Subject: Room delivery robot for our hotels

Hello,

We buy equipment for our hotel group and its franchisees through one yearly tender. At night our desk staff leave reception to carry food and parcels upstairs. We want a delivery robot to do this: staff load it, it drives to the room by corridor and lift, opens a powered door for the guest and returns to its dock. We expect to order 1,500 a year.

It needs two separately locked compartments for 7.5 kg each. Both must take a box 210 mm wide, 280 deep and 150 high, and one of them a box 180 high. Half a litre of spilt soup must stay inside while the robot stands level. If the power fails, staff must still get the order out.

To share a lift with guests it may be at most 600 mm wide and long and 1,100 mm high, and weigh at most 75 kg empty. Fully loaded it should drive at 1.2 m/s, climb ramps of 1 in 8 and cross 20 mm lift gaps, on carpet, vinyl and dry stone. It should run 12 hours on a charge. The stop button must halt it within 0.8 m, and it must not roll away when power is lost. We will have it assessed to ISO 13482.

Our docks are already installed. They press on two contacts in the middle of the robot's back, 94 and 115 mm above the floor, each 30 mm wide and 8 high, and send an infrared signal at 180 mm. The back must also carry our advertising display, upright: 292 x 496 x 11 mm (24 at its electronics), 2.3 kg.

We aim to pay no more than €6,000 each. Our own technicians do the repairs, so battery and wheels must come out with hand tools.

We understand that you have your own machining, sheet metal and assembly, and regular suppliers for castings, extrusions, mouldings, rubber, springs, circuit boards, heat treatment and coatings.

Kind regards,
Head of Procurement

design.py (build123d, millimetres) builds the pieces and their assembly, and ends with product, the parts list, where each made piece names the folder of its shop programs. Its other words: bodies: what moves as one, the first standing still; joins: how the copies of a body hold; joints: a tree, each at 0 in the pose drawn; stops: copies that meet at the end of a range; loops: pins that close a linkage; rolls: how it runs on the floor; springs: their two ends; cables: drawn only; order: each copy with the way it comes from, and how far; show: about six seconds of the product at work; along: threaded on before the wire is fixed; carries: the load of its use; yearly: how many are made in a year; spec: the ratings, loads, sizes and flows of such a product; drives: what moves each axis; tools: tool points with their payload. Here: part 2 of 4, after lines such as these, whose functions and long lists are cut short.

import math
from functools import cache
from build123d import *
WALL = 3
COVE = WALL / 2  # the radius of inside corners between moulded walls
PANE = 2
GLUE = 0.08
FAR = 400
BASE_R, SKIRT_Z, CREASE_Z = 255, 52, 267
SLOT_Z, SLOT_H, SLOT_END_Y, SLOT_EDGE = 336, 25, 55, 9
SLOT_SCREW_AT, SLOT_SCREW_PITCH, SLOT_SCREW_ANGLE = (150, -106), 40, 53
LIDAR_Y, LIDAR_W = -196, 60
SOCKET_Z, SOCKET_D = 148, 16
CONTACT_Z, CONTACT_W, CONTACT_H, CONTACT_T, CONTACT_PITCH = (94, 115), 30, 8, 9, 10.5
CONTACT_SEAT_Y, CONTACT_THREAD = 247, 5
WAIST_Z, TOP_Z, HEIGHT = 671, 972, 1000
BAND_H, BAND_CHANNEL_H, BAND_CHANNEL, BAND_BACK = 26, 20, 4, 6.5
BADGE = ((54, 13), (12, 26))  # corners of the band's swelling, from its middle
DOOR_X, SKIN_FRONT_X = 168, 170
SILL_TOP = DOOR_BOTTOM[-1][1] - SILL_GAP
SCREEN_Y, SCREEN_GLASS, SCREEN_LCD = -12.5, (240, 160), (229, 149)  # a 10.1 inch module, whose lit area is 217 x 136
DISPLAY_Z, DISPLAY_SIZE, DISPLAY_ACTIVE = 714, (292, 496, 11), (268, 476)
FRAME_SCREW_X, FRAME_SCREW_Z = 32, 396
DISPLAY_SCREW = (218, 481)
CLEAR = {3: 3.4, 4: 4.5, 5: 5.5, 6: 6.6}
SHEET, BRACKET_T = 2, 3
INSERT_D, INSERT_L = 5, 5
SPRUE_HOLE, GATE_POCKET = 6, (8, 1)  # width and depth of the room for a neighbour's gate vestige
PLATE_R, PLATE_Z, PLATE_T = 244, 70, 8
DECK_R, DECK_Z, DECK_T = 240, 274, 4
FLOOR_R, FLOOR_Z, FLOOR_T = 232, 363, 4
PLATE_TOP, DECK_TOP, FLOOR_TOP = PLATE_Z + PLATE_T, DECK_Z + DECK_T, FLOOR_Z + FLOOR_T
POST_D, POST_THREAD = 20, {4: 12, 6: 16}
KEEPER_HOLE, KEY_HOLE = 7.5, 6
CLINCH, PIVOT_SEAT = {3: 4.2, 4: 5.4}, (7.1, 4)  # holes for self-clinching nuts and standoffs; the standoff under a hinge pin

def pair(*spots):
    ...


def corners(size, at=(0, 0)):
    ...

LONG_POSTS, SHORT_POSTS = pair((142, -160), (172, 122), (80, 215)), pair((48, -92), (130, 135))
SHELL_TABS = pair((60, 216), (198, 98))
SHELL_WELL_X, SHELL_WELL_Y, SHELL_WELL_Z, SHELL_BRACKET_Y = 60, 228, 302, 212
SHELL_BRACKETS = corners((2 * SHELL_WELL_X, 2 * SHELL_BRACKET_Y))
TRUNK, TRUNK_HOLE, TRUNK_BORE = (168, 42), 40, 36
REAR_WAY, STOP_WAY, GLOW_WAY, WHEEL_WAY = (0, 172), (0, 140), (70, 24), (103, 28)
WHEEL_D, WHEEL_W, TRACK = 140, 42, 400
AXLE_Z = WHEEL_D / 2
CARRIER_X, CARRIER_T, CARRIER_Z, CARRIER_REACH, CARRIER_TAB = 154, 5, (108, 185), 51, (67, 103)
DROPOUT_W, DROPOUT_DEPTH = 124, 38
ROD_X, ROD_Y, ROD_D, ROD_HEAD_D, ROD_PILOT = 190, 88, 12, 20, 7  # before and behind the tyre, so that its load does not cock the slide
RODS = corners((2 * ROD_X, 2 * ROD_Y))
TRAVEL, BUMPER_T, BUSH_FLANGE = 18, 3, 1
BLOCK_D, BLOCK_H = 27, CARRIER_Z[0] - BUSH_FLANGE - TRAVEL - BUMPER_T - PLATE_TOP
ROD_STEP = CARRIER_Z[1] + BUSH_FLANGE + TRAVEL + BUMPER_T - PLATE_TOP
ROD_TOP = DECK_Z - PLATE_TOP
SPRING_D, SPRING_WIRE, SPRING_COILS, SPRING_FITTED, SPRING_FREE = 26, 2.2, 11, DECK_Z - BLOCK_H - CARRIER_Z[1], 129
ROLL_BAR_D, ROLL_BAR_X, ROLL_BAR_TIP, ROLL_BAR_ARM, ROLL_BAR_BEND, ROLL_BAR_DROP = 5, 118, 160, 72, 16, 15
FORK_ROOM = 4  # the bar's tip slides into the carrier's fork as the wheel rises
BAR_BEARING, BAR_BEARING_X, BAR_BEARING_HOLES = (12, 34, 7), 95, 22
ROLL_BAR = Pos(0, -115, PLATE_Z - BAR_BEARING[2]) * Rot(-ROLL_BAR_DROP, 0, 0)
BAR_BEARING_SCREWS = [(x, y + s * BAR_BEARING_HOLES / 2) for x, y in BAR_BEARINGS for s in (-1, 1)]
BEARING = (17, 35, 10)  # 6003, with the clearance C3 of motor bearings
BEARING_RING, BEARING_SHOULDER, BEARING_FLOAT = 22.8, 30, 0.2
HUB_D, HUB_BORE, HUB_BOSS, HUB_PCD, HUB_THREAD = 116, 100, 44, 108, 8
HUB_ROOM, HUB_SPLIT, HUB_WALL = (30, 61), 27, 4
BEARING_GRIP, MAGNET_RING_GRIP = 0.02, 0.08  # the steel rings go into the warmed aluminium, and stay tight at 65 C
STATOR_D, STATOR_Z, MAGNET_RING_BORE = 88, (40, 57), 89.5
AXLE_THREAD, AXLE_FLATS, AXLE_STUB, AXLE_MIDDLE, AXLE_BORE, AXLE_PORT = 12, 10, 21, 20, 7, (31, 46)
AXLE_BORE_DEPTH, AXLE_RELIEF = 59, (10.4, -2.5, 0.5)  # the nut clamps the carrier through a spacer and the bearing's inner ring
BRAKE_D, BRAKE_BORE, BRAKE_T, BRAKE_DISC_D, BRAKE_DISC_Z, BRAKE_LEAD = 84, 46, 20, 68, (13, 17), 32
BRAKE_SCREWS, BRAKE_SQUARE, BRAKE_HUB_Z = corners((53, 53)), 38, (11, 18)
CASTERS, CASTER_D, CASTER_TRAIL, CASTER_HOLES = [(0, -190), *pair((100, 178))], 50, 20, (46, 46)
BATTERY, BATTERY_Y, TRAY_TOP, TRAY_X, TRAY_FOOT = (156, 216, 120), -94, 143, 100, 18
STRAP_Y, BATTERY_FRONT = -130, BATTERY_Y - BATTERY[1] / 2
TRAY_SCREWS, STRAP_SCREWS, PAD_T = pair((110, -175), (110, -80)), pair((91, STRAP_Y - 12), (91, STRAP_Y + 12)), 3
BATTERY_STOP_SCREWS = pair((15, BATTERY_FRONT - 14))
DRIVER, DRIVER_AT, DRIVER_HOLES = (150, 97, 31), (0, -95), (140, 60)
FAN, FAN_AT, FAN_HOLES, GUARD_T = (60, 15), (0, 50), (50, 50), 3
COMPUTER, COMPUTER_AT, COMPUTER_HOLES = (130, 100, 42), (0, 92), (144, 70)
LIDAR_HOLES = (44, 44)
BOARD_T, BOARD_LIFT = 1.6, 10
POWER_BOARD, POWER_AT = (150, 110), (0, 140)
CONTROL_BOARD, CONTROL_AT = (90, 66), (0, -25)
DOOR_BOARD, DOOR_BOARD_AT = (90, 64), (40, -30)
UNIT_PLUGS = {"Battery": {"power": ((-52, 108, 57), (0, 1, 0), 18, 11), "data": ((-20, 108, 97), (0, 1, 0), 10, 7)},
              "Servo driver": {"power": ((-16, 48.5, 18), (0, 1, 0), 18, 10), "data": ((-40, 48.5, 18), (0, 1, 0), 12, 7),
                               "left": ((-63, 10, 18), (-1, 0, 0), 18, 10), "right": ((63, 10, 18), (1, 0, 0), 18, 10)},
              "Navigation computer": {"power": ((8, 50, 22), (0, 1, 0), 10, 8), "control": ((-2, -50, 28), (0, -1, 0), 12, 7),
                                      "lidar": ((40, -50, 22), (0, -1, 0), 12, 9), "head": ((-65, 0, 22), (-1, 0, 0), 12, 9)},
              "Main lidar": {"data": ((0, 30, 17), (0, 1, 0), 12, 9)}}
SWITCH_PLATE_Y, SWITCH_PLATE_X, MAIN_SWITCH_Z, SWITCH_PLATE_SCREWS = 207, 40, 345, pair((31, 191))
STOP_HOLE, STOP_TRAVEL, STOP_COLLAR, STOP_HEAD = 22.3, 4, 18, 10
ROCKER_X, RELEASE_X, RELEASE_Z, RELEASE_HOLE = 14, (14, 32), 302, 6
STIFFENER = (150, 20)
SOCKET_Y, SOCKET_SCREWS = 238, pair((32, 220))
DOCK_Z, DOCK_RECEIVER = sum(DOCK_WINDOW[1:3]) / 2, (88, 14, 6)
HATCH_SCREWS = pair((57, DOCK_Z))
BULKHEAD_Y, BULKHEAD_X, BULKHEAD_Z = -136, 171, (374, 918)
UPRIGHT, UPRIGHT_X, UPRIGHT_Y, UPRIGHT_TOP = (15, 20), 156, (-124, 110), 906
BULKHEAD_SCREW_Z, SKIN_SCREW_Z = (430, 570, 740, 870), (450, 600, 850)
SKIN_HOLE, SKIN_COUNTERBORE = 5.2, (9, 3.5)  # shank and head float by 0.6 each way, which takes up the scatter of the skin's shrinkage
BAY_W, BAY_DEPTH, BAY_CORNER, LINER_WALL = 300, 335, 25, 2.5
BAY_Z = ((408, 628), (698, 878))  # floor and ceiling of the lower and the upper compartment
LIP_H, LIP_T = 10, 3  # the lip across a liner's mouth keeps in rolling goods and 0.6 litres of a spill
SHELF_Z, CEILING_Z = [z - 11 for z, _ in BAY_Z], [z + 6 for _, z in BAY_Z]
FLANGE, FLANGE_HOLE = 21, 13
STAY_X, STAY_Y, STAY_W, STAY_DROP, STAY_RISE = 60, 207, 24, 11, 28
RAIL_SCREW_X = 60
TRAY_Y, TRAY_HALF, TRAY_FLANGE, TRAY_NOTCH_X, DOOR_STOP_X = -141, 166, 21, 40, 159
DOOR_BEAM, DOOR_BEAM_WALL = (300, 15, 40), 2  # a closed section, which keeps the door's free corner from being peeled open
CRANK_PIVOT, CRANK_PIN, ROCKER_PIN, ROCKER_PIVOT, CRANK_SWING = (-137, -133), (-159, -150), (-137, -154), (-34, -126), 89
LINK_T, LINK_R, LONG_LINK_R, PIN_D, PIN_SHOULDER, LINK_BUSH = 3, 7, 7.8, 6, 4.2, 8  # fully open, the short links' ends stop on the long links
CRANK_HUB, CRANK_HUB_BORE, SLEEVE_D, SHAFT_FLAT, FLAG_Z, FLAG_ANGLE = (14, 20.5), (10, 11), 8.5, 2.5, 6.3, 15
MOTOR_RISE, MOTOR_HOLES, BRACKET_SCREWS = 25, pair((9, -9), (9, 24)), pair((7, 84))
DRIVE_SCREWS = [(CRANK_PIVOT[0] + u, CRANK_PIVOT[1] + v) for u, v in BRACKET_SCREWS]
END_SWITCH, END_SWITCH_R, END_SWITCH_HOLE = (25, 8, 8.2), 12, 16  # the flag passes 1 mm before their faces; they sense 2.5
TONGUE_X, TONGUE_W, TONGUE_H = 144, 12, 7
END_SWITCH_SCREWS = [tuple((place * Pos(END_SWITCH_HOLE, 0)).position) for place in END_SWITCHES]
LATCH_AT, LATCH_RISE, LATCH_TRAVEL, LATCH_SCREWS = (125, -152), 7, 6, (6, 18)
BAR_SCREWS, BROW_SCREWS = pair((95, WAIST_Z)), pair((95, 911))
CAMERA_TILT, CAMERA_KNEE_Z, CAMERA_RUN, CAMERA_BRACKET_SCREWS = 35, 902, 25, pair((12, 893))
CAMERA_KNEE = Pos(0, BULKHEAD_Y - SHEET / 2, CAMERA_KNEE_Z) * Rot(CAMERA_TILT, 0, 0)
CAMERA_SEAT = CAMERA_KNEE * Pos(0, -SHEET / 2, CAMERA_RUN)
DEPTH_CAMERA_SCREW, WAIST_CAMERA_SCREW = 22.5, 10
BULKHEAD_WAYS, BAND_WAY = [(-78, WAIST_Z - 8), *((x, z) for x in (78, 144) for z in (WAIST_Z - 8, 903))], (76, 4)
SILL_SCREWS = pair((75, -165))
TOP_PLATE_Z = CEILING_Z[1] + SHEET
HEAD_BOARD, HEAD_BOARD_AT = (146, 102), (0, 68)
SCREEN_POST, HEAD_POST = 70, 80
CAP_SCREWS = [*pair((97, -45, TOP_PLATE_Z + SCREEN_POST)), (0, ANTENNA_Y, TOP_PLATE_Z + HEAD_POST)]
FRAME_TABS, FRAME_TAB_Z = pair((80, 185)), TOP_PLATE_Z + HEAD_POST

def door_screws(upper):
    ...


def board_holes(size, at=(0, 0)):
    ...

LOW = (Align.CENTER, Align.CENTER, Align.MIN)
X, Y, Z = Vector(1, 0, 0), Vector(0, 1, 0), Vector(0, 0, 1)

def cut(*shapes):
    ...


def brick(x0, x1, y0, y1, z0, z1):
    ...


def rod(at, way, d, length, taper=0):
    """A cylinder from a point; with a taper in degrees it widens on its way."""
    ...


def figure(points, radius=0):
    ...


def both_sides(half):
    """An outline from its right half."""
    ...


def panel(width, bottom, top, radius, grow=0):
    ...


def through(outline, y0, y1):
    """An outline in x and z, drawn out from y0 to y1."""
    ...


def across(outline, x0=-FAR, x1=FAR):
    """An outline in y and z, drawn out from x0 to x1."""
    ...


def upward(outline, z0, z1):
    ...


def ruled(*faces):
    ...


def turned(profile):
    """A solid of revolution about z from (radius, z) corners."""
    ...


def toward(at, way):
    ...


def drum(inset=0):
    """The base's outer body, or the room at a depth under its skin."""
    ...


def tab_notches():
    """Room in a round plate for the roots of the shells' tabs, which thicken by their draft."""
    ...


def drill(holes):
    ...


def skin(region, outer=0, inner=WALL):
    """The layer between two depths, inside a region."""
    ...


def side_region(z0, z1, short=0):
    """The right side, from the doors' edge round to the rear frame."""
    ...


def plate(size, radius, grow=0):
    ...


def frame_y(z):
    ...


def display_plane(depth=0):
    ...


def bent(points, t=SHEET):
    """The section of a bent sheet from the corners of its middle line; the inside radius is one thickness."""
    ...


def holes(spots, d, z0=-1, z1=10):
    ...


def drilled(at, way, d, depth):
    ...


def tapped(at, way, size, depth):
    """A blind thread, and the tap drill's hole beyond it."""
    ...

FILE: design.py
def make_bottom_plate():
    with BuildPart() as bottom:
        with BuildSketch():
            Circle(PLATE_R)
            for s in (-1, 1):
                half = [(s * x, y) for x, y in ((WHEEL_WAY[0], WHEEL_WAY[1]), (CARRIER_X - 7, WHEEL_WAY[1]), (CARRIER_X - 7, AXLE_Z + 5), (FAR, AXLE_Z + 5))]
                cut(figure(half + [(x, -y) for x, y in half[::-1]], 6))
            with Locations(FAN_AT), GridLocations(0, 17, 1, 3):
                SlotOverall(38, 10, mode=Mode.SUBTRACT)
        extrude(amount=PLATE_T)
        tab_notches()
        holes(LONG_POSTS, CLEAR[6])
        holes(RODS, ROD_D)  # reamed: they locate the guide rods
        holes([p for at in CASTERS for p in corners(CASTER_HOLES, at)], 5)
        holes([(x, s * y) for x, y in SHELL_TABS for s in (-1, 1)] + TRAY_SCREWS + SOCKET_SCREWS + BAR_BEARING_SCREWS + corners(DRIVER_HOLES, DRIVER_AT) + corners(FAN_HOLES, FAN_AT), 4)
        holes(board_holes(POWER_BOARD, POWER_AT), 3)
        holes(pair(GLOW_WAY), 10)
    return bottom.part


def make_deck():
    with BuildPart() as deck:
        Cylinder(DECK_R, DECK_T, align=LOW)
        holes(LONG_POSTS + SHORT_POSTS + RODS, CLEAR[6])
        holes([*pair(TRUNK), REAR_WAY], TRUNK_HOLE)
        holes(corners(LIDAR_HOLES, (0, LIDAR_Y)), CLEAR[3])
        holes(corners(COMPUTER_HOLES, COMPUTER_AT) + SWITCH_PLATE_SCREWS + SHELL_BRACKETS, 4)
        holes(board_holes(CONTROL_BOARD, CONTROL_AT), 3)
    return deck.part


def make_cabinet_floor():
    with BuildPart() as floor:
        Cylinder(FLOOR_R, FLOOR_T, align=LOW)
        cut(upward(panel(2 * SWITCH_PLATE_X + 8, SWITCH_PLATE_Y - BRACKET_T, FAR, 3), -1, 10))
        tab_notches()
        holes(SHORT_POSTS + pair(*((UPRIGHT_X + UPRIGHT[0] / 2, y) for y in UPRIGHT_Y)), CLEAR[6])
        holes([*pair(TRUNK), STOP_WAY], TRUNK_HOLE)
        holes(SILL_SCREWS, 4)
    return floor.part


def post(length, size):
    with BuildPart() as part:
        Cylinder(POST_D / 2, length, align=LOW)
        tapped((0, 0, 0), Z, size, POST_THREAD[size])
        tapped((0, 0, length), -Z, size, POST_THREAD[size])
    return part.part


def make_long_post():
    return post(DECK_Z - PLATE_TOP, 6)


def make_short_post():
    return post(FLOOR_Z - DECK_TOP, 6)


def make_screen_post():
    return post(SCREEN_POST, 4)


def make_head_post():
    return post(HEAD_POST, 4)


def make_battery_tray():
    high, half = TRAY_TOP - PLATE_TOP - SHEET / 2, BATTERY[1] / 2
    with BuildPart() as tray:
        add(through(bent(both_sides([(TRAY_X + TRAY_FOOT, SHEET / 2), (TRAY_X - 1, SHEET / 2), (TRAY_X - 1, high)])), -half + 6, half - 6))
        # The pack slides in from the front, over the tongue and up to the lip.
        add(across(bent([(-half - 22, high), (half + 3, high), (half + 3, high + 12)]), -25, 25))
        cut(*(brick(s * (TRAY_X - 8), s * FAR, -WHEEL_WAY[1] - BATTERY_Y, FAR, -1, FAR) for s in (-1, 1)))  # room for the motors' leads
        holes([(x, y - BATTERY_Y) for x, y in TRAY_SCREWS], CLEAR[4])
        holes([(x, y - BATTERY_Y) for x, y in STRAP_SCREWS + BATTERY_STOP_SCREWS], CLINCH[4], high - 5, high + 5)
    return tray.part


def make_battery_stop():
    with BuildPart() as stop:
        add(across(bent([(-22, SHEET / 2), (-1.5, SHEET / 2), (-1.5, 16)]), -25, 25))
        holes([(x, y - BATTERY_FRONT) for x, y in BATTERY_STOP_SCREWS], CLEAR[4])
    return stop.part


def make_battery_strap():
    x = BATTERY[0] / 2 + 1.5
    with BuildPart() as strap:
        add(through(bent(both_sides([(TRAY_X - 2, SHEET / 2), (x, SHEET / 2), (x, BATTERY[2] + PAD_T + SHEET / 2)])), -22, 22))
        holes([(u, y - STRAP_Y) for u, y in STRAP_SCREWS], CLEAR[4])
    return strap.part


def make_switch_plate():
    y, z = SWITCH_PLATE_Y - BRACKET_T / 2, DECK_TOP + BRACKET_T / 2
    with BuildPart() as bracket:
        add(across(bent([(y - 22, z), (y, z), (y, FRAME_SCREW_Z + 7)], BRACKET_T), -SWITCH_PLATE_X, SWITCH_PLATE_X))
        cut(through(panel(44, 0, DECK_TOP + 14, 3), 0, FAR), *(rod((x, 0, RELEASE_Z), Y, RELEASE_HOLE, FAR) for x in RELEASE_X))
        cut(*(Pos(s * ROCKER_X, 0, MAIN_SWITCH_Z) * brick(-9.6, 9.6, 0, FAR, -6.45, 6.45) for s in (-1, 1)))
        cut(*(rod((s * FRAME_SCREW_X, 0, FRAME_SCREW_Z), Y, CLINCH[4], FAR) for s in (-1, 1)))
        holes(SWITCH_PLATE_SCREWS, CLEAR[4], DECK_Z, DECK_TOP + BRACKET_T)
    return bracket.part


def make_socket_bracket():
    y, z = SOCKET_Y - BRACKET_T / 2, PLATE_TOP + BRACKET_T / 2
    with BuildPart() as bracket:
        add(across(bent([(y - 26, z), (y, z), (y, DOCK_Z)], BRACKET_T), -44, 44))
        add(through(Pos(0, DOCK_Z) * plate((2 * HATCH_SCREWS[1][0] + 18, 22), 3), SOCKET_Y - BRACKET_T, SOCKET_Y))
        cut(*(rod((x, 0, v), Y, CLINCH[4], FAR) for x, v in HATCH_SCREWS))
        cut(through(panel(40, 0, SOCKET_Z - 18, 4), 0, FAR), rod((0, 0, SOCKET_Z), Y, SOCKET_D + 0.3, FAR))  # panel hole for an M16 socket
        holes(SOCKET_SCREWS, CLEAR[4], PLATE_Z, PLATE_TOP + BRACKET_T)
    return bracket.part


def make_shell_bracket():
    y, high = SHELL_WELL_Y - SHELL_BRACKET_Y - BRACKET_T / 2, SHELL_WELL_Z - DECK_TOP
    with BuildPart() as bracket:
        add(across(bent([(-8, BRACKET_T / 2), (y, BRACKET_T / 2), (y, high + 7)], BRACKET_T), -10, 10))
        cut(rod((0, 0, high), Y, CLINCH[4], FAR))
        holes([(0, 0)], CLEAR[4])
    return bracket.part


def make_slot_stiffener():
    """It keeps the slot's wide floor from warping into the lidar's plane."""
    with BuildPart() as strip:
        extrude(plate(STIFFENER, 4), BRACKET_T, dir=Z)
        holes(pair((SLOT_SCREW_PITCH / 2, 0)), 4)
    return strip.part


def circuit_board(size):
    with BuildPart() as board:
        with BuildSketch():
            RectangleRounded(*size, 3)
            with Locations(board_holes(size)):
                Circle(1.6, mode=Mode.SUBTRACT)
        extrude(amount=BOARD_T)
    return board.part


def make_power_board():
    return circuit_board(POWER_BOARD)


def make_control_board():
    return circuit_board(CONTROL_BOARD)


def make_door_board():
    return circuit_board(DOOR_BOARD)


def make_charging_contact():
    with BuildPart() as contact:
        with BuildSketch():
            RectangleRounded(CONTACT_W, CONTACT_H, 2)
        extrude(amount=-CONTACT_T)
        for s in (-1, 0, 1):
            tapped((s * CONTACT_PITCH, 0, 0), -Z, 3, CONTACT_THREAD)
    return contact.part


# ---------------------------------------------------------------- suspension and hub motor
def make_wheel_carrier():
    (z0, z1), t = (z - AXLE_Z for z in CARRIER_Z), CARRIER_T
    with BuildPart() as carrier:
        add(through(bent([(CARRIER_REACH, z0 + t / 2), (-t / 2, z0 + t / 2), (-t / 2, z1 - t / 2), (CARRIER_REACH, z1 - t / 2)], t), -CARRIER_TAB[1], CARRIER_TAB[1]))
        cut(across(panel(2 * CARRIER_TAB[0], 0, z0 + 3 * t, 2)), across(panel(2 * CARRIER_TAB[0], z1 - 4 * t, FAR, 5)))
        tongue = figure(both_sides([(DROPOUT_W / 2, -DROPOUT_DEPTH), (DROPOUT_W / 2, z0 + 4 * t)]))
        add(across(tongue.fillet_2d(4, tongue.vertices().group_by(Axis.Y)[0]), -t, 0))
        # A fork takes the anti-roll bar's tip; there are two, so that one carrier serves both sides.
        tip = (ROLL_BAR * Pos(0, ROLL_BAR_ARM)).position
        with BuildSketch(Plane.YZ):
            with Locations(pair((DROPOUT_W / 2, tip.Z - AXLE_Z))):
                SlotCenterToCenter(DROPOUT_W + 2 * (tip.Y + FORK_ROOM), ROLL_BAR_D + 0.3)
            with Locations(*BRAKE_SCREWS):
                Circle(CLEAR[4] / 2)
            with Locations((0, BRAKE_LEAD)):
                Circle(5)
        extrude(amount=-t, mode=Mode.SUBTRACT)
        # The slot holds the axle by its flats; with the nut and the brake's screws undone, the hub motor drops out below.
        with BuildSketch(Plane.YZ):
            Circle(AXLE_THREAD / 2 + 0.05)
            Rectangle(AXLE_THREAD, DROPOUT_DEPTH + 1, align=(Align.CENTER, Align.MAX))
            Rectangle(AXLE_FLATS + 0.3, FAR, mode=Mode.INTERSECT)
        extrude(amount=-t, mode=Mode.SUBTRACT)
        holes([(ROD_X - CARRIER_X, s * ROD_Y) for s in (-1, 1)], ROD_D + 2, z0 - 1, z1 + 1)
    return carrier.part


def stepped(*steps, edge=0.5, inside=False):
    """The corners of a turned outline from (diameter, from z, to z) steps, with a chamfer on every edge that stands out."""
    way, points = -1 if inside else 1, []
    for k, (d, z0, z1) in enumerate(steps):
        r = d / 2
        free = [not 0 <= n < len(steps) or way * (d - steps[n][0]) > 4 * edge for n in (k - 1, k + 1)]
        points += [(r - way * edge, z0), (r, z0 + edge)] if free[0] else [(r, z0)]
        points += [(r, z1 - edge), (r - way * edge, z1)] if free[1] else [(r, z1)]
    return points


ROD_SEATS = ((ROD_D - 0.02, -ROD_PILOT, ROD_STEP), (ROD_HEAD_D, ROD_STEP, ROD_TOP - BLOCK_H), (ROD_D - 0.02, ROD_TOP - BLOCK_H, ROD_TOP))
ROD_OUTLINE = stepped(*ROD_SEATS)
BLOCK_OUTLINE, BLOCK_BORE = stepped((BLOCK_D, 0, BLOCK_H)), stepped((ROD_D - 0.07, 0, BLOCK_H), inside=True)
AXLE_SEATS = ((BEARING[0] + 0.01, AXLE_RELIEF[2], HUB_ROOM[0]), (AXLE_MIDDLE + 0.04, *HUB_ROOM), (BEARING[0] + 0.01, HUB_ROOM[1], HUB_ROOM[1] + BEARING[2]))
AXLE_OUTLINE = stepped((AXLE_THREAD, -AXLE_STUB, AXLE_RELIEF[1]), AXLE_RELIEF, *AXLE_SEATS)
DRUM_SHOULDER = HUB_ROOM[1] + BEARING[2] + BEARING_FLOAT
DRUM_END, COVER_END, COVER_SHOULDER = HUB_ROOM[1] + BEARING[2] + 2, BRAKE_HUB_Z[0], HUB_ROOM[0] - BEARING[2]
DRUM_OUTLINE = stepped((HUB_D, HUB_SPLIT, HUB_ROOM[1] + HUB_WALL), (HUB_BOSS, HUB_ROOM[1] + HUB_WALL, DRUM_END))
DRUM_BORE = stepped((HUB_BORE, HUB_SPLIT, STATOR_Z[1]), (HUB_BORE - 6, STATOR_Z[1], HUB_ROOM[1]), (BEARING[1] - BEARING_GRIP, HUB_ROOM[1], DRUM_SHOULDER), (BEARING_SHOULDER, DRUM_SHOULDER, DRUM_END), inside=True)
COVER_OUTLINE = stepped((HUB_BOSS, COVER_END, HUB_SPLIT - HUB_WALL), (HUB_D, HUB_SPLIT - HUB_WALL, HUB_SPLIT), (HUB_BORE - 0.05, HUB_SPLIT, HUB_ROOM[0]))
COVER_BORE = stepped((BEARING_SHOULDER, COVER_END, COVER_SHOULDER), (BEARING[1] - BEARING_GRIP, COVER_SHOULDER, HUB_ROOM[0]), inside=True)
HUB_SCREWS = [(HUB_PCD / 2 * math.cos(k * math.pi / 3), HUB_PCD / 2 * math.sin(k * math.pi / 3)) for k in range(6)]


def make_guide_rod():
    with BuildPart() as guide:
        with BuildSketch(Plane.XZ):
            Polygon((0, -ROD_PILOT), *ROD_OUTLINE, (0, ROD_TOP), align=None)
        revolve(axis=Axis.Z)
        tapped((0, 0, ROD_TOP), -Z, 6, POST_THREAD[6])
    return guide.part


def make_roll_bar():
    with BuildPart() as bar:
        with BuildLine():
            FilletPolyline(both_sides([(ROLL_BAR_TIP, ROLL_BAR_ARM), (ROLL_BAR_X, ROLL_BAR_ARM), (ROLL_BAR_X, 0)]), radius=ROLL_BAR_BEND)
        with BuildSketch(Plane((ROLL_BAR_TIP, ROLL_BAR_ARM, 0), z_dir=X)):
            Circle(ROLL_BAR_D / 2)
        sweep()
    return bar.part


def make_end_block():
    with BuildPart() as block:
        with BuildSketch(Plane.XZ):
            Polygon(*BLOCK_OUTLINE, *BLOCK_BORE[::-1], align=None)
        revolve(axis=Axis.Z)
    return block.part


def make_axle():
    with BuildPart() as axle:
        with BuildSketch(Plane.XZ):
            Polygon((0, -AXLE_STUB), *AXLE_OUTLINE, (0, AXLE_OUTLINE[-1][1]), align=None)
        revolve(axis=Axis.Z)
        cut(*(brick(-10, 10, s * AXLE_FLATS / 2, s * 10, -AXLE_STUB, 0) for s in (-1, 1)))
        # The leads come in through the bore and leave by a port beside the stator.
        drilled((0, 0, -AXLE_STUB), Z, AXLE_BORE, AXLE_BORE_DEPTH)
        with BuildSketch(Plane.XZ):
            with Locations((0, sum(AXLE_PORT) / 2)):
                SlotOverall(AXLE_PORT[1] - AXLE_PORT[0], AXLE_BORE, rotation=90)
        extrude(amount=-AXLE_MIDDLE, mode=Mode.SUBTRACT)
    return axle.part


def make_hub_drum():
    with BuildPart() as hub:
        with BuildSketch(Plane.XZ):
            Polygon(*DRUM_OUTLINE, *DRUM_BORE[::-1], align=None)
        revolve(axis=Axis.Z)
        for x, y in HUB_SCREWS:
            tapped((x, y, HUB_SPLIT), Z, 3, HUB_THREAD)
    return hub.part


def make_hub_cover():
    with BuildPart() as cover:
        with BuildSketch(Plane.XZ):
            Polygon(*COVER_OUTLINE, *COVER_BORE[::-1], align=None)
        revolve(axis=Axis.Z)
        holes(HUB_SCREWS, CLEAR[3], 0, HUB_SPLIT)
        with BuildSketch(Plane.XY.offset(BRAKE_HUB_Z[0])):  # a square carries the brake's disc
            Circle(HUB_BOSS)
            Rectangle(BRAKE_SQUARE, BRAKE_SQUARE, mode=Mode.SUBTRACT)
        extrude(amount=BRAKE_HUB_Z[1] - BRAKE_HUB_Z[0], mode=Mode.SUBTRACT)
    return cover.part


def make_suspension_spring():
    with BuildPart() as spring:
        Cylinder(SPRING_D / 2, SPRING_FITTED, align=LOW)
        Cylinder(SPRING_D / 2 - SPRING_WIRE, SPRING_FITTED, align=LOW, mode=Mode.SUBTRACT)
    return spring.part


# ---------------------------------------------------------------- cabinet frame and liners
def make_upright():
    half = UPRIGHT[0] / 2
    with BuildPart() as upright:
        Box(*UPRIGHT, UPRIGHT_TOP - FLOOR_TOP, align=LOW)
        tapped((0, 0, 0), Z, 6, POST_THREAD[6])
        cut(*(rod((-half, 0, z + FLANGE_HOLE - FLOOR_TOP), X, CLEAR[4], UPRIGHT[0]) for z in SHELF_Z + CEILING_Z))
        cut(*(rod((0, -UPRIGHT[1] / 2, z - FLOOR_TOP), Y, 4, UPRIGHT[1]) for z in BULKHEAD_SCREW_Z))
        with Locations([toward((-half, 0, z - FLOOR_TOP), -X) for z in SKIN_SCREW_Z]):
            CounterBoreHole(SKIN_HOLE / 2, SKIN_COUNTERBORE[0] / 2, SKIN_COUNTERBORE[1])
    return upright.part

def shelf_pan():
    """What shelves and ceiling plates share: two side flanges, and an ear for the hinge."""
    x, back, flat = UPRIGHT_X - SHEET / 2, UPRIGHT_Y[1] + 15, UPRIGHT_X - 4 * SHEET
    add(through(bent(both_sides([(x, FLANGE), (x, SHEET / 2)])), BULKHEAD_Y + SHEET, back))
    add(upward(figure(both_sides([(flat, back), (flat, back + 25), (STAY_X + 30, STAY_Y - 8)])), 0, SHEET))
    add(rod((*CRANK_PIVOT, 0), Z, 2 * LINK_R + 1, SHEET))
    holes([ROCKER_PIVOT], PIVOT_SEAT[0])
    cut(*(rod((-FAR, y, FLANGE_HOLE), X, CLINCH[4], 2 * FAR) for y in UPRIGHT_Y))


def make_shelf():
    y = STAY_Y - SHEET / 2
    with BuildPart() as shelf:
        shelf_pan()
        for s in (-1, 1):
            add(across(bent([(y - 10, SHEET / 2), (y, SHEET / 2), (y, -STAY_DROP - 7)]), s * STAY_X - STAY_W / 2, s * STAY_X + STAY_W / 2))
            cut(rod((s * STAY_X, 0, -STAY_DROP), Y, CLINCH[4], FAR))
        add(rod((*CRANK_PIVOT, 0), Z, 2 * LINK_R + 4, SHEET))
        holes([CRANK_PIVOT], PIVOT_SEAT[0])
        holes(board_holes(DOOR_BOARD, DOOR_BOARD_AT) + DRIVE_SCREWS, KEY_HOLE)  # a key reaches the door drive below
    return shelf.part


def ceiling_pan():
    y = BULKHEAD_Y + 1.5 * SHEET
    shelf_pan()
    cut(Pos(RAIL_SCREW_X, 0) * upward(panel(28, -FAR, y + 7, 1), -1, 10))
    add(across(bent([(y + 10, SHEET / 2), (y, SHEET / 2), (y, FLANGE)]), RAIL_SCREW_X - 10, RAIL_SCREW_X + 10))
    cut(rod((RAIL_SCREW_X, 0, FLANGE_HOLE), -Y, CLINCH[4], FAR))
    holes([CRANK_PIVOT], LINK_BUSH)
    holes(DRIVE_SCREWS, CLINCH[4])
    holes(board_holes(DOOR_BOARD, DOOR_BOARD_AT) + END_SWITCH_SCREWS, CLINCH[3])


def make_drive_plate():
    with BuildPart() as ceiling:
        ceiling_pan()
        cut(Pos(0, 95) * upward(plate((200, 120), 10), -1, 10))
    return ceiling.part


def make_top_plate():
    with BuildPart() as ceiling:
        ceiling_pan()
        holes(board_holes(HEAD_BOARD, HEAD_BOARD_AT), CLINCH[3])
        holes(CAP_SCREWS + FRAME_TABS, CLEAR[4])
    return ceiling.part


def make_bulkhead():
    x = CRANK_PIVOT[0]
    with BuildPart() as bulkhead:
        with BuildSketch(Plane.XZ.offset(-BULKHEAD_Y)):
            add(panel(2 * BULKHEAD_X, *BULKHEAD_Z, 3))
            cut(panel(GATE_POCKET[0], FLOOR_TOP, SILL_TOP + GATE_POCKET[1], 1))  # clears the sill's gate
            for (floor, ceiling), low, high in zip(BAY_Z, SHELF_Z, CEILING_Z):
                cut(panel(BAY_W, floor, ceiling, BAY_CORNER, LINER_WALL + 0.3))
                # Slots for the hinge links
                for z0, z1 in ((low - 5, floor + 20), (ceiling - 20, high + 10)):
                    cut(figure([(x - 18, z0), (ROCKER_PIVOT[0] + 9, z0), (ROCKER_PIVOT[0] + 9, z1), (x - 18, z1)], 1))
                cut(figure([(x - 18, high), (x + 18, high), (x + 18, high + 60), (x - 18, high + 60)]))
                cut(Pos(TONGUE_X, 0) * panel(END_SWITCH[1], high + SHEET, high + SHEET + END_SWITCH[2], 0, 0.6))
            for spots, d in ((pair(*((UPRIGHT_X + UPRIGHT[0] / 2, z) for z in BULKHEAD_SCREW_Z)) + BAR_SCREWS + BROW_SCREWS + [(RAIL_SCREW_X, z + FLANGE_HOLE) for z in CEILING_Z], CLEAR[4]),
                             (bulkhead_screws(), CLEAR[3]), (BULKHEAD_WAYS, 10)):
                with Locations(spots):
                    Circle(d / 2, mode=Mode.SUBTRACT)
        extrude(amount=-SHEET)
    return bulkhead.part


def bulkhead_screws():
    latches = [(LATCH_AT[0], z + SHEET + LATCH_RISE + up) for z in CEILING_Z for up in LATCH_SCREWS]
    return latches + CAMERA_BRACKET_SCREWS + pair((WAIST_CAMERA_SCREW, WAIST_Z))


def make_camera_bracket():
    knee, top, half = CAMERA_KNEE.position, (CAMERA_KNEE * Pos(0, 0, CAMERA_RUN + 6)).position, DEPTH_CAMERA_SCREW + 5.5
    with BuildPart() as bracket:
        add(across(bent([(knee.Y, TOP_PLATE_Z + 2), (knee.Y, knee.Z), (top.Y, top.Z)]), -half, half))
        cut(*(rod((x, BULKHEAD_Y, z), -Y, 3, SHEET) for x, z in CAMERA_BRACKET_SCREWS))
        cut(*(CAMERA_SEAT * rod(p, Y, CLEAR[3], SHEET) for p in pair((DEPTH_CAMERA_SCREW, 0, 0))))
    return bracket.part


def liner_moulding(upper):
    high, narrower = BAY_Z[upper][1] - BAY_Z[upper][0], BAY_DEPTH * math.tan(math.radians(1))
    ring = lambda y, grow: Plane.XZ.offset(-y) * panel(BAY_W, 0, high, BAY_CORNER, grow)
    with BuildPart() as tub:
        add(ruled(ring(0, LINER_WALL), ring(BAY_DEPTH + LINER_WALL, LINER_WALL - narrower)))
        fillet(tub.edges().group_by(Axis.Y)[-1], 6 + LINER_WALL)
        room = ruled(ring(0, 0), ring(BAY_DEPTH, -narrower))
        room = room.fillet(6, room.edges().group_by(Axis.Y)[-1])
        for s in () if upper else (-1, 1):  # the back corners give way to the cabinet's round foot
            corner = Plane((s * (BAY_W / 2 - 42), BAY_DEPTH, 0), z_dir=(s * 0.7, 1, 0))
            split(bisect_by=corner.offset(LINER_WALL), keep=Keep.BOTTOM)
            fillet(tub.faces().filter_by(corner).edges(), COVE + LINER_WALL)
            room = room.split(corner, keep=Keep.BOTTOM)
            room = room.fillet(COVE, room.faces().filter_by(corner).edges())
        cut(room)
        for s in (-1, 1):
            seat = (s * STAY_X, STAY_Y - BULKHEAD_Y, STAY_RISE)
            add(rod(seat, -Y, 9, 6, 1))
            cut(rod(seat, -Y, INSERT_D, INSERT_L + 1))
    return tub.part


def liner_vent(upper):
    return Vector(0, BAY_DEPTH + 1, (BAY_Z[upper][1] - BAY_Z[upper][0]) / 2)


def cap_screw_ways():
    """Through these holes in the upper liner's ceiling the cap's posts are unscrewed, and the cap lifts off with its screen."""
    return [(Vector(x, y - BULKHEAD_Y, BAY_Z[1][1] - BAY_Z[1][0] + LINER_WALL), -Z, 9, 10) for x, y, _ in CAP_SCREWS]


def liner(upper):
    with BuildPart() as tub:
        add(liner_moulding(upper))
        if upper:
            drill(cap_screw_ways())
        cut(rod(liner_vent(upper) - Y * 5, Y, SPRUE_HOLE, 10))
    return tub.part


def make_lower_liner():
    return liner(False)


def make_upper_liner():
    return liner(True)


def make_liner_lip():
    with BuildPart() as lip:
        with BuildSketch():
            add(panel(BAY_W, 0, BAY_W, BAY_CORNER, -GLUE))
            Rectangle(BAY_W, 2 * LIP_H, mode=Mode.INTERSECT)
        extrude(amount=LIP_T)
    return lip.part


def make_liner_stay():
    span = BAY_Z[0][0] + STAY_RISE - SHELF_Z[0] + STAY_DROP
    with BuildPart() as stay:
        extrude(panel(STAY_W, -7, span + 7, 4), SHEET, dir=Z)
        holes([(0, 0), (0, span)], CLEAR[4])
    return stay.part


# ---------------------------------------------------------------- door mechanism
def tray_bottom(upper):
    return SHELF_Z[upper] + SHEET + 2 * BUSH_FLANGE + LINK_T


def door_tray(upper):
    z0, z1, y = tray_bottom(upper), CEILING_Z[upper] + SHEET, TRAY_Y - SHEET / 2
    rim, low, high = TRAY_Y - TRAY_FLANGE, z0 + SHEET / 2, z1 - SHEET / 2
    with BuildPart() as tray:
        add(across(bent([(rim, low), (y, low), (y, high), (rim, high)]), -TRAY_HALF, TRAY_HALF))
        if upper:  # room for the band's swelling
            cut(through(panel(2 * TRAY_NOTCH_X, 0, z0 + 8, 3), 0, -FAR))
        cut(brick(TONGUE_X - TONGUE_W / 2 - 3, FAR, 0, -FAR, z1 - 3 * SHEET, z1))
        add(through(Pos(TONGUE_X, 0) * panel(TONGUE_W, z1 - 5 * SHEET, z1 + TONGUE_H, 2), TRAY_Y, TRAY_Y - SHEET))
        fillet(tray.edges().filter_by(Axis.Z).group_by(Axis.Y)[0], 3)
        holes([CRANK_PIN, ROCKER_PIN], 4, z0 - 1, z1 + 1)
        holes([LATCH_AT], KEEPER_HOLE, z1 - 3, z1 + 1)
        cut(*(rod((x, 0, z), -Y, CLEAR[4], FAR) for x, z in door_screws(upper)))
    return tray.part


def make_lower_door_tray():
    return door_tray(False)


def make_upper_door_tray():
    return door_tray(True)


def make_door_beam():
    length, deep, high = DOOR_BEAM
    with BuildPart() as beam:
        with BuildSketch(Plane.YZ):
            Rectangle(deep, high)
            Rectangle(deep - 2 * DOOR_BEAM_WALL, high - 2 * DOOR_BEAM_WALL, mode=Mode.SUBTRACT)
        extrude(amount=length / 2, both=True)
    return beam.part


def link(length, radius, notch=False):
    with BuildPart() as part:
        with BuildSketch():
            with Locations((length / 2, 0)):
                SlotCenterToCenter(length, 2 * radius)
            with Locations((0, 0), (length, 0)):
                Circle(LINK_BUSH / 2, mode=Mode.SUBTRACT)
            if notch:  # room for the edge of the open door
                with Locations((12, -radius - 0.5)):
                    Circle(6.5, mode=Mode.SUBTRACT)
        extrude(amount=LINK_T)
    return part.part


def make_short_link():
    return link(math.dist(CRANK_PIVOT, CRANK_PIN), LINK_R, notch=True)


def make_long_link():
    return link(math.dist(ROCKER_PIVOT, ROCKER_PIN), LONG_LINK_R)


CRANK_HUB_OUTLINE = stepped((LINK_BUSH - 0.05, 0, LINK_T), (CRANK_HUB[0], LINK_T, CRANK_HUB[1]), edge=0.3)
CLUTCH_R, CLUTCH_Z = CRANK_HUB_BORE[0] / 2, CRANK_HUB[1] - CRANK_HUB_BORE[1]
CLUTCH_SEAT = [(CLUTCH_R + 0.5, CRANK_HUB[1]), (CLUTCH_R, CRANK_HUB[1] - 0.5), (CLUTCH_R, CLUTCH_Z)]
SLEEVE_OUTLINE = stepped((SLEEVE_D, 0, CRANK_HUB_BORE[1]))


def make_crank_hub():
    with BuildPart() as hub:
        with BuildSketch(Plane.XZ):
            Polygon((0, 0), *CRANK_HUB_OUTLINE, *CLUTCH_SEAT, (0, CLUTCH_Z), align=None)
        revolve(axis=Axis.Z)
        drilled((0, 0, CRANK_HUB[1]), -Z, 8, CRANK_HUB_BORE[1])
        cut(rod((0, 0, 0), Z, 4, CRANK_HUB[1]), rod((0, 0, FLAG_Z), X, 4, CRANK_HUB[0]))
    return hub.part


def make_drive_sleeve():
    length = CRANK_HUB_BORE[1]
    with BuildPart() as sleeve:
        with BuildSketch(Plane.XZ):
            Polygon((0, 0), *SLEEVE_OUTLINE, (0, length), align=None)
        revolve(axis=Axis.Z)
        with BuildSketch():  # for the gearmotor's 6 mm D shaft
            Circle(PIN_D / 2 + 0.01)
            with Locations((SHAFT_FLAT + 0.02, 0)):
                Rectangle(PIN_D, PIN_D, align=(Align.MIN, Align.CENTER), mode=Mode.SUBTRACT)
        extrude(amount=length, mode=Mode.SUBTRACT)
    return sleeve.part


def make_motor_bracket():
    riser = BRACKET_SCREWS[0][1] - 11
    with BuildPart() as bracket:
        add(across(bent([(-15, MOTOR_RISE - SHEET / 2), (riser, MOTOR_RISE - SHEET / 2), (riser, SHEET / 2), (riser + 19, SHEET / 2)]), -14, 14))
        holes([(0, 0)], 9, 0, MOTOR_RISE)
        holes(MOTOR_HOLES, CLEAR[3], 0, MOTOR_RISE)
        holes(BRACKET_SCREWS, CLEAR[4])
    return bracket.part


# ---------------------------------------------------------------- bought parts, to their catalogue sizes
def hexagon(flats, z0, z1):
    return upward(figure([tuple(X.rotate(Axis.Z, 60 * k) * flats / math.sqrt(3)) for k in range(6)]), z0, z1)


def ring(outer, inner, z0, z1):
    with BuildPart() as part:
        add(rod((0, 0, z0), Z, outer, z1 - z0))
        if inner:
            holes([(0, 0)], inner, z0, z1)
    return part.part


def slab(size, high, radius=1):
    with BuildPart() as part:
        extrude(plate(size, radius), high, dir=Z)
    return part.part


def screw(standard, d, length):
    r, tip = d / 2, 0.12 * d
    if standard == "ISO4762":
        wide, key = {3: (2.75, 2.5), 4: (3.5, 3), 6: (5, 5)}[d]
        head = [(r, 0), (wide, 0), (wide, 0.9 * d), (0.9 * wide, d)]
    else:
        wide, key = 0.95 * d, {3: 2, 4: 2.5, 5: 3}[d]
        head = [(r, 0), (wide, 0), (wide, 0.08 * d), (0.9 * wide, 0.22 * d), (0.41 * wide, 0.55 * d)]
    point = [(r - tip, -length), (r, tip - length)]
    top = head[-1][1]
    with BuildPart() as part:
        add(turned([(0, -length), *point, *head, (0, top)]))
        cut(hexagon(key, top - 0.4 * d, top))
    return part.part


def nut(d, flats, high, collar=0):
    with BuildPart() as part:
        add(hexagon(flats, 0, high))
        if collar:
            add(rod((0, 0, high), Z, 0.94 * flats, collar, -19))
        holes([(0, 0)], d, 0, high + collar)
    return part.part


def spacer():
    with BuildPart() as part:
        add([hexagon(5.5, 0, BOARD_LIFT), rod((0, 0, 0), -Z, 3, 5)])
        cut(rod((0, 0, BOARD_LIFT), -Z, 3, 7))
    return part.part


def flanged(bore, outer, length, flange, high):
    """A bush or a clinch nut: the flange stands on z = 0, the sleeve points down."""
    with BuildPart() as part:
        add(turned([(bore / 2, -length), (outer / 2, -length), (outer / 2, 0), (flange / 2, 0), (flange / 2, high), (bore / 2, high)]))
    return part.part


def hinge_pin():
    with BuildPart() as pin:
        add(turned([(0, -4), *stepped((4, -4, 0), (PIN_D - 0.02, 0, PIN_SHOULDER), (10, PIN_SHOULDER, PIN_SHOULDER + 2), edge=0.2), (0, PIN_SHOULDER + 2)]))
        cut(hexagon(2.5, PIN_SHOULDER, PIN_SHOULDER + 2))
    return pin.part


def grommet():
    with BuildPart() as part:
        add(turned([(TRUNK_BORE / 2, -2), *stepped((TRUNK_HOLE + 5, -2, 0), (TRUNK_HOLE, 0, DECK_T), (TRUNK_HOLE + 5, DECK_T, DECK_T + 2)), (TRUNK_BORE / 2, DECK_T + 2)]))
    return part.part


def cable_bush():
    with BuildPart() as part:
        add(turned([(4, -1), *stepped((12.5, -1, 0), (10, 0, SHEET), (12.5, SHEET, SHEET + 1), edge=0.3), (4, SHEET + 1)]))
    return part.part


def rubber_foot(d, high):
    with BuildPart() as part:
        add(rod((0, 0, 0), -Z, d, high, -9))
    return part.part


def tyre():
    middle = TRACK / 2 - CARRIER_X
    with BuildPart() as part:
        add(rod((0, 0, middle - WHEEL_W / 2), Z, WHEEL_D, WHEEL_W))
        fillet(part.edges().filter_by(GeomType.CIRCLE), 7)
        holes([(0, 0)], HUB_D + 0.05, 0, FAR)
        holes([(0, 0)], HUB_D + 3, 0, HUB_SPLIT + 0.5)
        cut(*(ring(WHEEL_D + 2, WHEEL_D - 4, middle + s * 7 - 1, middle + s * 7 + 1) for s in (-1, 1)))
    return part.part


def stator():
    z0, z1 = STATOR_Z
    with BuildPart() as part:
        with BuildSketch(Plane.XY.offset(z0)):
            Circle(27)
            with PolarLocations(34, 18):
                Rectangle(20, 5)
            with PolarLocations(43, 18):
                Rectangle(4, 12)
            Circle(STATOR_D / 2, mode=Mode.INTERSECT)
        extrude(amount=z1 - z0)
        with Locations((0, 0, (z0 + z1) / 2)), PolarLocations(34.5, 18):
            Box(11, 9, z1 - z0 + 5)
        holes([(0, 0)], AXLE_MIDDLE, 0, FAR)
    return part.part


def brake():
    z0, z1 = BRAKE_DISC_Z
    with BuildPart() as part:
        add([ring(BRAKE_D, BRAKE_BORE, 0, z0), ring(BRAKE_D, BRAKE_BORE, z1, BRAKE_T), *(rod((x, y, z0), Z, 6, z1 - z0) for x, y in BRAKE_SCREWS)])
        holes(BRAKE_SCREWS, 4, 0, 9)
    return part.part


def brake_disc():
    z0, z1 = BRAKE_DISC_Z
    with BuildPart() as part:
        add(rod((0, 0, z0 + 0.05), Z, BRAKE_DISC_D, z1 - z0 - 0.1))
        cut(upward(plate((BRAKE_SQUARE, BRAKE_SQUARE), 7, 0.1), z0, z1))
    return part.part


def bar_bearing():
    """One half of a split bearing block; the bar's axis lies in its face."""
    with BuildPart() as part:
        add(slab(BAR_BEARING[:2], BAR_BEARING[2]))
        cut(rod((-BAR_BEARING[0], 0, 0), X, ROLL_BAR_D + 0.2, 2 * BAR_BEARING[0]))
        holes([(0, s * BAR_BEARING_HOLES / 2) for s in (-1, 1)], CLEAR[4])
    return part.part


def shroud(at, way, wide, high):
    """A keyed socket on the unit that is being built."""
    face = Plane(at, x_dir=Vector(way).cross(Z) if abs(way[2]) < 1 else X, z_dir=way)
    key = Pos(wide / 2, high / 2) * Face.make_rect(4, 4)
    add(face * (upward(plate((wide, high), 1, 1.2), -0.5, 5) - (upward(plate((wide, high), 1), 0, 5) - upward(key, 0, 5))))


def shrouds(piece):
    for plug in UNIT_PLUGS[piece].values():
        shroud(*plug)


def battery():
    with BuildPart() as part:
        add(slab(BATTERY[:2], BATTERY[2], 6))
        with BuildSketch(Plane((0, -BATTERY[1] / 2, BATTERY[2] / 2))):  # its handle
            RectangleRounded(106, 64, 12)
            RectangleRounded(90, 48, 4, mode=Mode.SUBTRACT)
        extrude(amount=8, both=True)
        shrouds("Battery")
    return part.part


def release_knob():
    with BuildPart() as part:
        add(turned([(0, -9), *stepped((RELEASE_HOLE - 1, -9, -BRACKET_T - 1), (RELEASE_HOLE + 0.8, -BRACKET_T - 1, -BRACKET_T), (RELEASE_HOLE - 0.1, -BRACKET_T, 0),
                                      (10, 0, 2), (5, 2, 12), (13, 12, 16), edge=0.2), (0, 16)]))
    return part.part


def caster_plate():
    with BuildPart() as part:
        add([upward(plate((60, 60), 6), PLATE_Z - 3, PLATE_Z), rod((0, 0, PLATE_Z - 7), Z, 44, 4)])
        holes(corners(CASTER_HOLES), CLEAR[5], 0, PLATE_Z)
    return part.part


def caster_fork():
    r = CASTER_D / 2
    with BuildPart() as part:
        add([rod((0, 0, PLATE_Z - 15), Z, 44, 8), across(figure([(-20, PLATE_Z - 9), (CASTER_TRAIL - 7, r - 9), (CASTER_TRAIL + 11, r - 9), (20, PLATE_Z - 9)], 4), -4, 4)])
        cut(rod((-10, CASTER_TRAIL, r), X, 8.1, 20))
    return part.part


def caster_wheel():
    with BuildPart() as part:
        add([rod((s * 4.2, 0, 0), s * X, CASTER_D, 13) for s in (-1, 1)])
        fillet(part.edges().filter_by(GeomType.CIRCLE), 3)
        add(rod((-10, 0, 0), X, 8, 20))
        cut(*(rod((s * 15, 0, 0), s * X, 32, 5) for s in (-1, 1)))
    return part.part


def cased_unit(piece, size, fixing):
    """A finned metal case on a mounting flange."""
    long = min(size[0], fixing[0] - 14)
    with BuildPart() as part:
        add([upward(plate((fixing[0] + 10, size[1]), 3), 0, 3), upward(plate((long, size[1]), 3), 0, size[2])])
        with Locations((0, 0, size[2])), GridLocations(10, 0, 11, 1):
            Box(5, size[1], 10, mode=Mode.SUBTRACT)
        holes(corners(fixing), CLEAR[4])
        shrouds(piece)
    return part.part


def head_computer():
    with BuildPart() as part:
        add([circuit_board(HEAD_BOARD), brick(-22, 22, -22, 22, 1, 12)])
        add([brick(s * 60, s * HEAD_BOARD[0] / 2, -36, 36, 1, 15) for s in (-1, 1)])
        add([brick(-52, 52, s * 42, s * HEAD_BOARD[1] / 2, 1, 8) for s in (-1, 1)])
    return part.part


def fan():
    size, high = FAN
    with BuildPart() as part:
        extrude(plate((size, size), 4), high, dir=Z)
        holes([(0, 0)], size - 4, 0, high)
        holes(corners(FAN_HOLES), CLEAR[4], 0, high)
        Cylinder(13, high, align=LOW)
        with PolarLocations(20, 4):
            Box(18, 3, 2, align=LOW)
    return part.part


def finger_guard():
    with BuildPart() as part:
        with BuildSketch():
            RectangleRounded(FAN[0], FAN[0], 4)
            for radius in (28, 21, 14):
                Circle(radius, mode=Mode.SUBTRACT)
                Circle(radius - 5)
            with PolarLocations(0, 2, angular_range=180):
                Rectangle(FAN[0] - 2, 2)
        extrude(amount=GUARD_T)
        holes(corners(FAN_HOLES), CLEAR[4])
    return part.part


def main_lidar():
    body = SLOT_Z - 12 - DECK_TOP
    with BuildPart() as part:
        extrude(plate((LIDAR_W, LIDAR_W), 5), body, dir=Z)
        add(rod((0, 0, body), Z, 54, 21, -6))
        holes(corners(LIDAR_HOLES), 3, 0, 7)
        shrouds("Main lidar")
    return part.part


def side_lidar():
    with BuildPart() as part:
        add([across(plate((38, 38), 4), 0, 15), rod((15, 0, 0), X, 34, 16)])
        cut(*(rod((0, s * 14, t * 14), X, 3, 7) for s in (-1, 1) for t in (-1, 1)))
    return part.part


def camera(size, lens_y, lenses, fixing):
    with BuildPart() as part:
        add(through(plate(size, 6), 0, -size[2]))
        add([rod((x, -size[2], 0), -Y, 14, lens_y - size[2]) for x in lenses])
        cut(*(rod((s * fixing, 0, 0), -Y, 3, 6) for s in (-1, 1)))
    return part.part


def gearmotor():
    with BuildPart() as part:
        add([Pos(0, 8) * upward(plate((32, 46), 3), 0, 21.5), rod((3, 31, 12.4), Y, 24.4, 38)])
        holes(MOTOR_HOLES, 3, 0, 6)
        holes([(0, 0)], PIN_D + 0.04, 0, 8)
    return part.part


def gearmotor_shaft():
    with BuildPart() as part:
        add(rod((0, 0, 8), -Z, PIN_D - 0.02, 22))
        cut(brick(SHAFT_FLAT, 5, -5, 5, -20, -2))
    return part.part


def end_switch():
    with BuildPart() as part:
        Box(*END_SWITCH, align=(Align.MIN, Align.CENTER, Align.MIN))
        holes([(END_SWITCH_HOLE, 0)], 3.2)
    return part.part


def latch_body():
    back = BULKHEAD_Y - LATCH_AT[1]
    with BuildPart() as part:
        add(brick(-10, 10, -8, back, 0, 28))
        holes([(0, 0)], PIN_D + 0.1, 0, 11)
        holes([(0, 0)], PIN_D + 2.1, 11, 14 + LATCH_TRAVEL)
        cut(*(rod((0, back, z), -Y, 3, 6) for z in LATCH_SCREWS))
    return part.part


def latch_bolt():
    tip = 1 - LATCH_RISE - LATCH_TRAVEL
    with BuildPart() as part:
        add(rod((0, 0, tip), Z, PIN_D, 14 - tip))
        split(bisect_by=Plane((0, PIN_D / 2 - 1, tip), z_dir=(0, 1, 1)))  # a closing door lifts it by this bevel
        add(rod((0, 0, 11), Z, PIN_D + 2, 3))
    return part.part


def stop_switch():
    with BuildPart() as part:
        add([rod((0, 0, 0), -Z, 22, 36), rod((0, 0, 0), Z, 29, STOP_COLLAR)])
        holes([(0, 0)], 14.1, 0, STOP_COLLAR)
    return part.part


def stop_button():
    with BuildPart() as part:
        add([rod((0, 0, STOP_TRAVEL), Z, 14, STOP_COLLAR), rod((0, 0, STOP_COLLAR + STOP_TRAVEL), Z, 30, STOP_HEAD)])
        fillet(part.edges().sort_by(Axis.Z)[-1], 4)
    return part.part


def charging_socket():
    """Its face is flush with the hatch, and the plug pushes straight in."""
    face = BASE_R - SOCKET_Y
    with BuildPart() as part:
        add([rod((0, 0, 0), -Z, SOCKET_D, 10), rod((0, 0, 0), Z, SOCKET_D + 3, face)])
        cut(ring(7.6, 4.8, face - 12, face), rod((0, 0, face), -Z, 1, 8))
    return part.part


def touchscreen():
    with BuildPart() as part:
        add([upward(plate(SCREEN_GLASS, 4), 0, PANE), upward(plate(SCREEN_LCD, 2), -5, 0)])
    return part.part


def display_screw(side):
    """Where a side screw of the rear frame enters the display, in the display's coordinates."""
    return display_plane(PANE + 2).to_local_coords(Vector(-side * DISPLAY_SIZE[0] / 2, *DISPLAY_SCREW))


def display_plug():
    """Where its lead leaves the display's back."""
    return 30, frame_y(935) - PANE - 2 - DISPLAY_SIZE[2], 935


def display():
    wide, high, thick = DISPLAY_SIZE
    with BuildPart() as part:
        add([upward(plate((wide, high), 1), -thick, 0), brick(-wide / 2, wide / 2, 4 - high / 2, 60 - high / 2, -24, -1)])
        cut(*(rod(display_screw(s), -s * X, 3, 8) for s in (-1, 1)))
        shroud(display_plane(PANE + 2).to_local_coords(Vector(display_plug())), (0, 0, -1), 16, 8)
    return part.part


@cache
def band_strip(at_side):
    z0, z1 = WAIST_Z - 5, WAIST_Z + 5
    with BuildPart() as part:
        add(skin(side_region(z0, z1, 8) if at_side else brick(BADGE[0][0], DOOR_X - 2, 0, -FAR, z0, z1), WALL, BAND_CHANNEL))
    return part.part


def drum_strip(size, z, depth, side):
    with BuildPart() as part:
        add((drum(depth) - drum(depth + 1.5)) & through(Pos(0, z) * plate(size, 1), 0, side * FAR))
    return part.part


def main_switch():
    with BuildPart() as part:
        add([brick(-10.5, 10.5, -7.5, 7.5, 0, 2), brick(-9.5, 9.5, -6.35, 6.35, -11, 0), brick(-3.9, 3.9, -2.4, 2.4, -17.1, -11)])
        add(through(figure([(-8.3, 2), (8.3, 2), (8.3, 5.1), (-8.3, 3.1)]), -5, 5))
    return part.part


def encoder_head():
    with BuildPart() as part:
        add(brick(-26, -15, -9, 9, HUB_ROOM[0] + 2.5, STATOR_Z[0]))
    return part.part


def speaker():
    with BuildPart() as part:
        add(turned([(0, 0), (12, 0), (12, 5), (22.5, 10), (22.5, 12), (19.5, 12), (7, 8), (0, 9)]))
    return part.part


# ---------------------------------------------------------------- places, in the order of assembly
PLACES, BODIES, JOINS, JOINTS, STOPS, LOOPS, SPRINGS, DRIVES, WHEELS = {}, {"chassis": []}, [], [], [], [], [], [], []


def at(piece, places=(Location(),), body="chassis"):
    """Sets copies of a piece, and gives their names."""
    places = [places] if isinstance(places, Location) else list(places)
    known = PLACES.setdefault(piece, [])
    names = [f"{piece}-{len(known) + k + 1}" for k in range(len(places))]
    known += places
    BODIES.setdefault(body, []).extend(names)
    return names


def on(spots, z, way=Z):
    return [toward((x, y, z), way) for x, y, *_ in spots]


def facing(spots, y, way):
    return [toward((x, y, z), way) for x, z in spots]


def joined(names, hosts, how):
    # "glue" on lights, windows, stripes, screens, antennas, speakers, pads and rubber stops is adhesive tape
    JOINS.extend([name, hosts[k % len(hosts)], how] for k, name in enumerate(names))
    return names


def put(names, way=None, travel=30):
    return {"put": names} | ({"from": list(way), "travel": travel} if way else {})


def moved(names, *moves):
    return {"put": names, "path": [list(move) for move in moves]}


def aside(name, steps, way, travel):
    return [{"group": name, "steps": steps}, put([f"@{name}"], way, travel)]


def joint(name, kind, base, moves, point, axis, **more):
    JOINTS.append({"name": name, "type": kind, "on": base, "moves": moves, "at": list(point), "axis": list(axis), **more})


def clinch(piece, places, host, way, travel=10):
    # "press": nuts and standoffs are self-clinching, and the sheet flows into their undercut
    return put(joined(at(piece, places), host, "press"), way, travel)


def melt_in(places, host, way, body="chassis"):
    # "press": the knurled inserts are set with heat
    return put(joined(at("Insert M4", places, body), host, "press"), way)


def board_steps(piece, size, centre, z, spacers=False):
    spots = board_holes(size, centre)
    steps = [put(at("Spacer M3x10", on(spots, z)), Z)] if spacers else []
    return [*steps, put(at(piece, Pos(*centre, z + BOARD_LIFT)), Z), put(at("Screw M3x6", on(spots, z + BOARD_LIFT + BOARD_T)), Z)]


def caster_steps(name, spot):
    place, axle = Pos(*spot), (spot[0], spot[1] + CASTER_TRAIL, CASTER_D / 2)
    parts = at("Caster plate", place) + at("Caster fork", place, f"{name} fork") + at("Caster wheel", Pos(axle), f"{name} wheel")
    joint(f"{name} swivel", "hinge", "chassis", f"{name} fork", (*spot, PLATE_Z - 7), Z)
    joint(f"{name} roll", "hinge", f"{name} fork", f"{name} wheel", axle, X)
    WHEELS.append([f"{name} roll", parts[2]])
    return [put(parts, -Z), put(at("Screw M5x8", on(corners(CASTER_HOLES, spot), PLATE_Z - 3, -Z)), -Z, 70)]

def wheel_steps(name, s):
    out, slide, wheel = s * X, f"{name} carrier", f"{name} wheel"
    side = Rot(0, 0, 90 - 90 * s) * Pos(CARRIER_X, 0, AXLE_Z)
    hub = side * Plane((0, 0, 0), x_dir=Z, z_dir=X).location
    rods = [(x, y) for x, y in RODS if x * s > 0]
    carrier, axle = at("Wheel carrier", side, slide), at("Axle", hub, slide)
    hub_drum, cover = at("Hub drum", hub, wheel), at("Hub cover", hub, wheel)
    seats = [hub * Pos(0, 0, z) for z in (HUB_ROOM[0] - BEARING[2], HUB_ROOM[1])]
    inner, outer = joined(at("Bearing inner ring", seats, slide), axle, "press"), joined(at("Bearing outer ring", seats, wheel), cover + hub_drum, "press")
    winding, magnets = joined(at("Stator", hub, slide), axle, "press"), joined(at("Magnet ring", hub, wheel), hub_drum, "press")
    tread = joined(at("Tyre", hub, wheel), hub_drum, "glue")  # stretched over the drum and bonded
    bushes = [joined(at("Guide bush", on(rods, z, way), slide), carrier, "press") for z, way in zip(CARRIER_Z, (-Z, Z))]
    guides = at("Guide rod", on(rods, PLATE_TOP))
    # The blocks keep the springs captive, so the unit goes in as one.
    blocks, caps = (joined(at("End block", on(rods, z)), guides, "press") for z in (PLATE_TOP, DECK_Z - BLOCK_H))
    bumpers = [joined(at("Bumper ring", on(rods, PLATE_TOP + z)), host, "glue") for z, host in ((BLOCK_H, blocks), (ROD_STEP - BUMPER_T, guides))]
    springs = at("Suspension spring", on(rods, CARRIER_Z[1]))
    # The springs push the wheel down into a hollow of the floor, and let it ride up over a threshold.
    joint(f"{name} suspension", "slide", "chassis", slide, (*rods[0], CARRIER_Z[0]), Z, range=[-TRAVEL, TRAVEL])
    joint(wheel, "hinge", slide, wheel, (s * TRACK / 2, 0, AXLE_Z), X)
    STOPS.extend({"joint": f"{name} suspension", "at": end, "between": [bush[0], bumper[0]]} for end, bush, bumper in zip((-TRAVEL, TRAVEL), bushes, bumpers))
    SPRINGS.extend({"copy": copy, "from": ["chassis", [*spot, DECK_Z - BLOCK_H]], "to": [slide, [*spot, CARRIER_Z[1]]]} for copy, spot in zip(springs, rods))
    DRIVES.append({"joint": wheel, "by": winding + magnets, "rated": 5, "peak": 9, "speed": 1230, "brake": True})  # 1.5 m/s
    WHEELS.append([wheel, *tread])
    rotor = [put(hub_drum), put(inner[1:] + outer[1:], -out, 60), put(magnets, -out, 50), put(tread, out, 60)]
    core = [put(axle), put(winding, out, 50), put(joined(at("Encoder head", hub, slide), winding, "glue"), -out, 50)]
    lid = [put(cover), put(inner[:1] + outer[:1], out), put(joined(at("Encoder ring", hub, wheel), cover, "glue"), out)]
    motor = [*rotor, *aside(f"{name} stator", core, -out, 60), *aside(f"{name} motor cover", lid, -out, 50),
             put(at("Cap screw M3x10", [hub * p for p in on(HUB_SCREWS, HUB_SPLIT - HUB_WALL, -Z)], wheel), -out), put(at("Axle spacer", hub, slide), -out)]
    unit = [put(carrier), put(bushes[0], -Z), put(bushes[1], Z), put(at("Brake", hub, slide) + at("Brake disc", hub, wheel), out, 60),
            put(at("Screw M4x12", [hub * p for p in on(BRAKE_SCREWS, -CARRIER_T, -Z)], slide), -out), *aside(f"{name} hub motor", motor, out, 80),
            put(at("Axle nut", hub * toward((0, 0, -CARRIER_T), -Z), slide), -out), put(springs, Z)]
    for k in range(2):
        unit += aside(f"{name} guide {k + 1}", [put([guides[k]]), put([bumpers[1][k]], -Z, 110)], Z, 210)
    return aside(f"{name} wheel unit", [*unit, put(bumpers[0], -Z, 60), put(blocks, -Z, 60), put(caps, Z)], Z, 100)
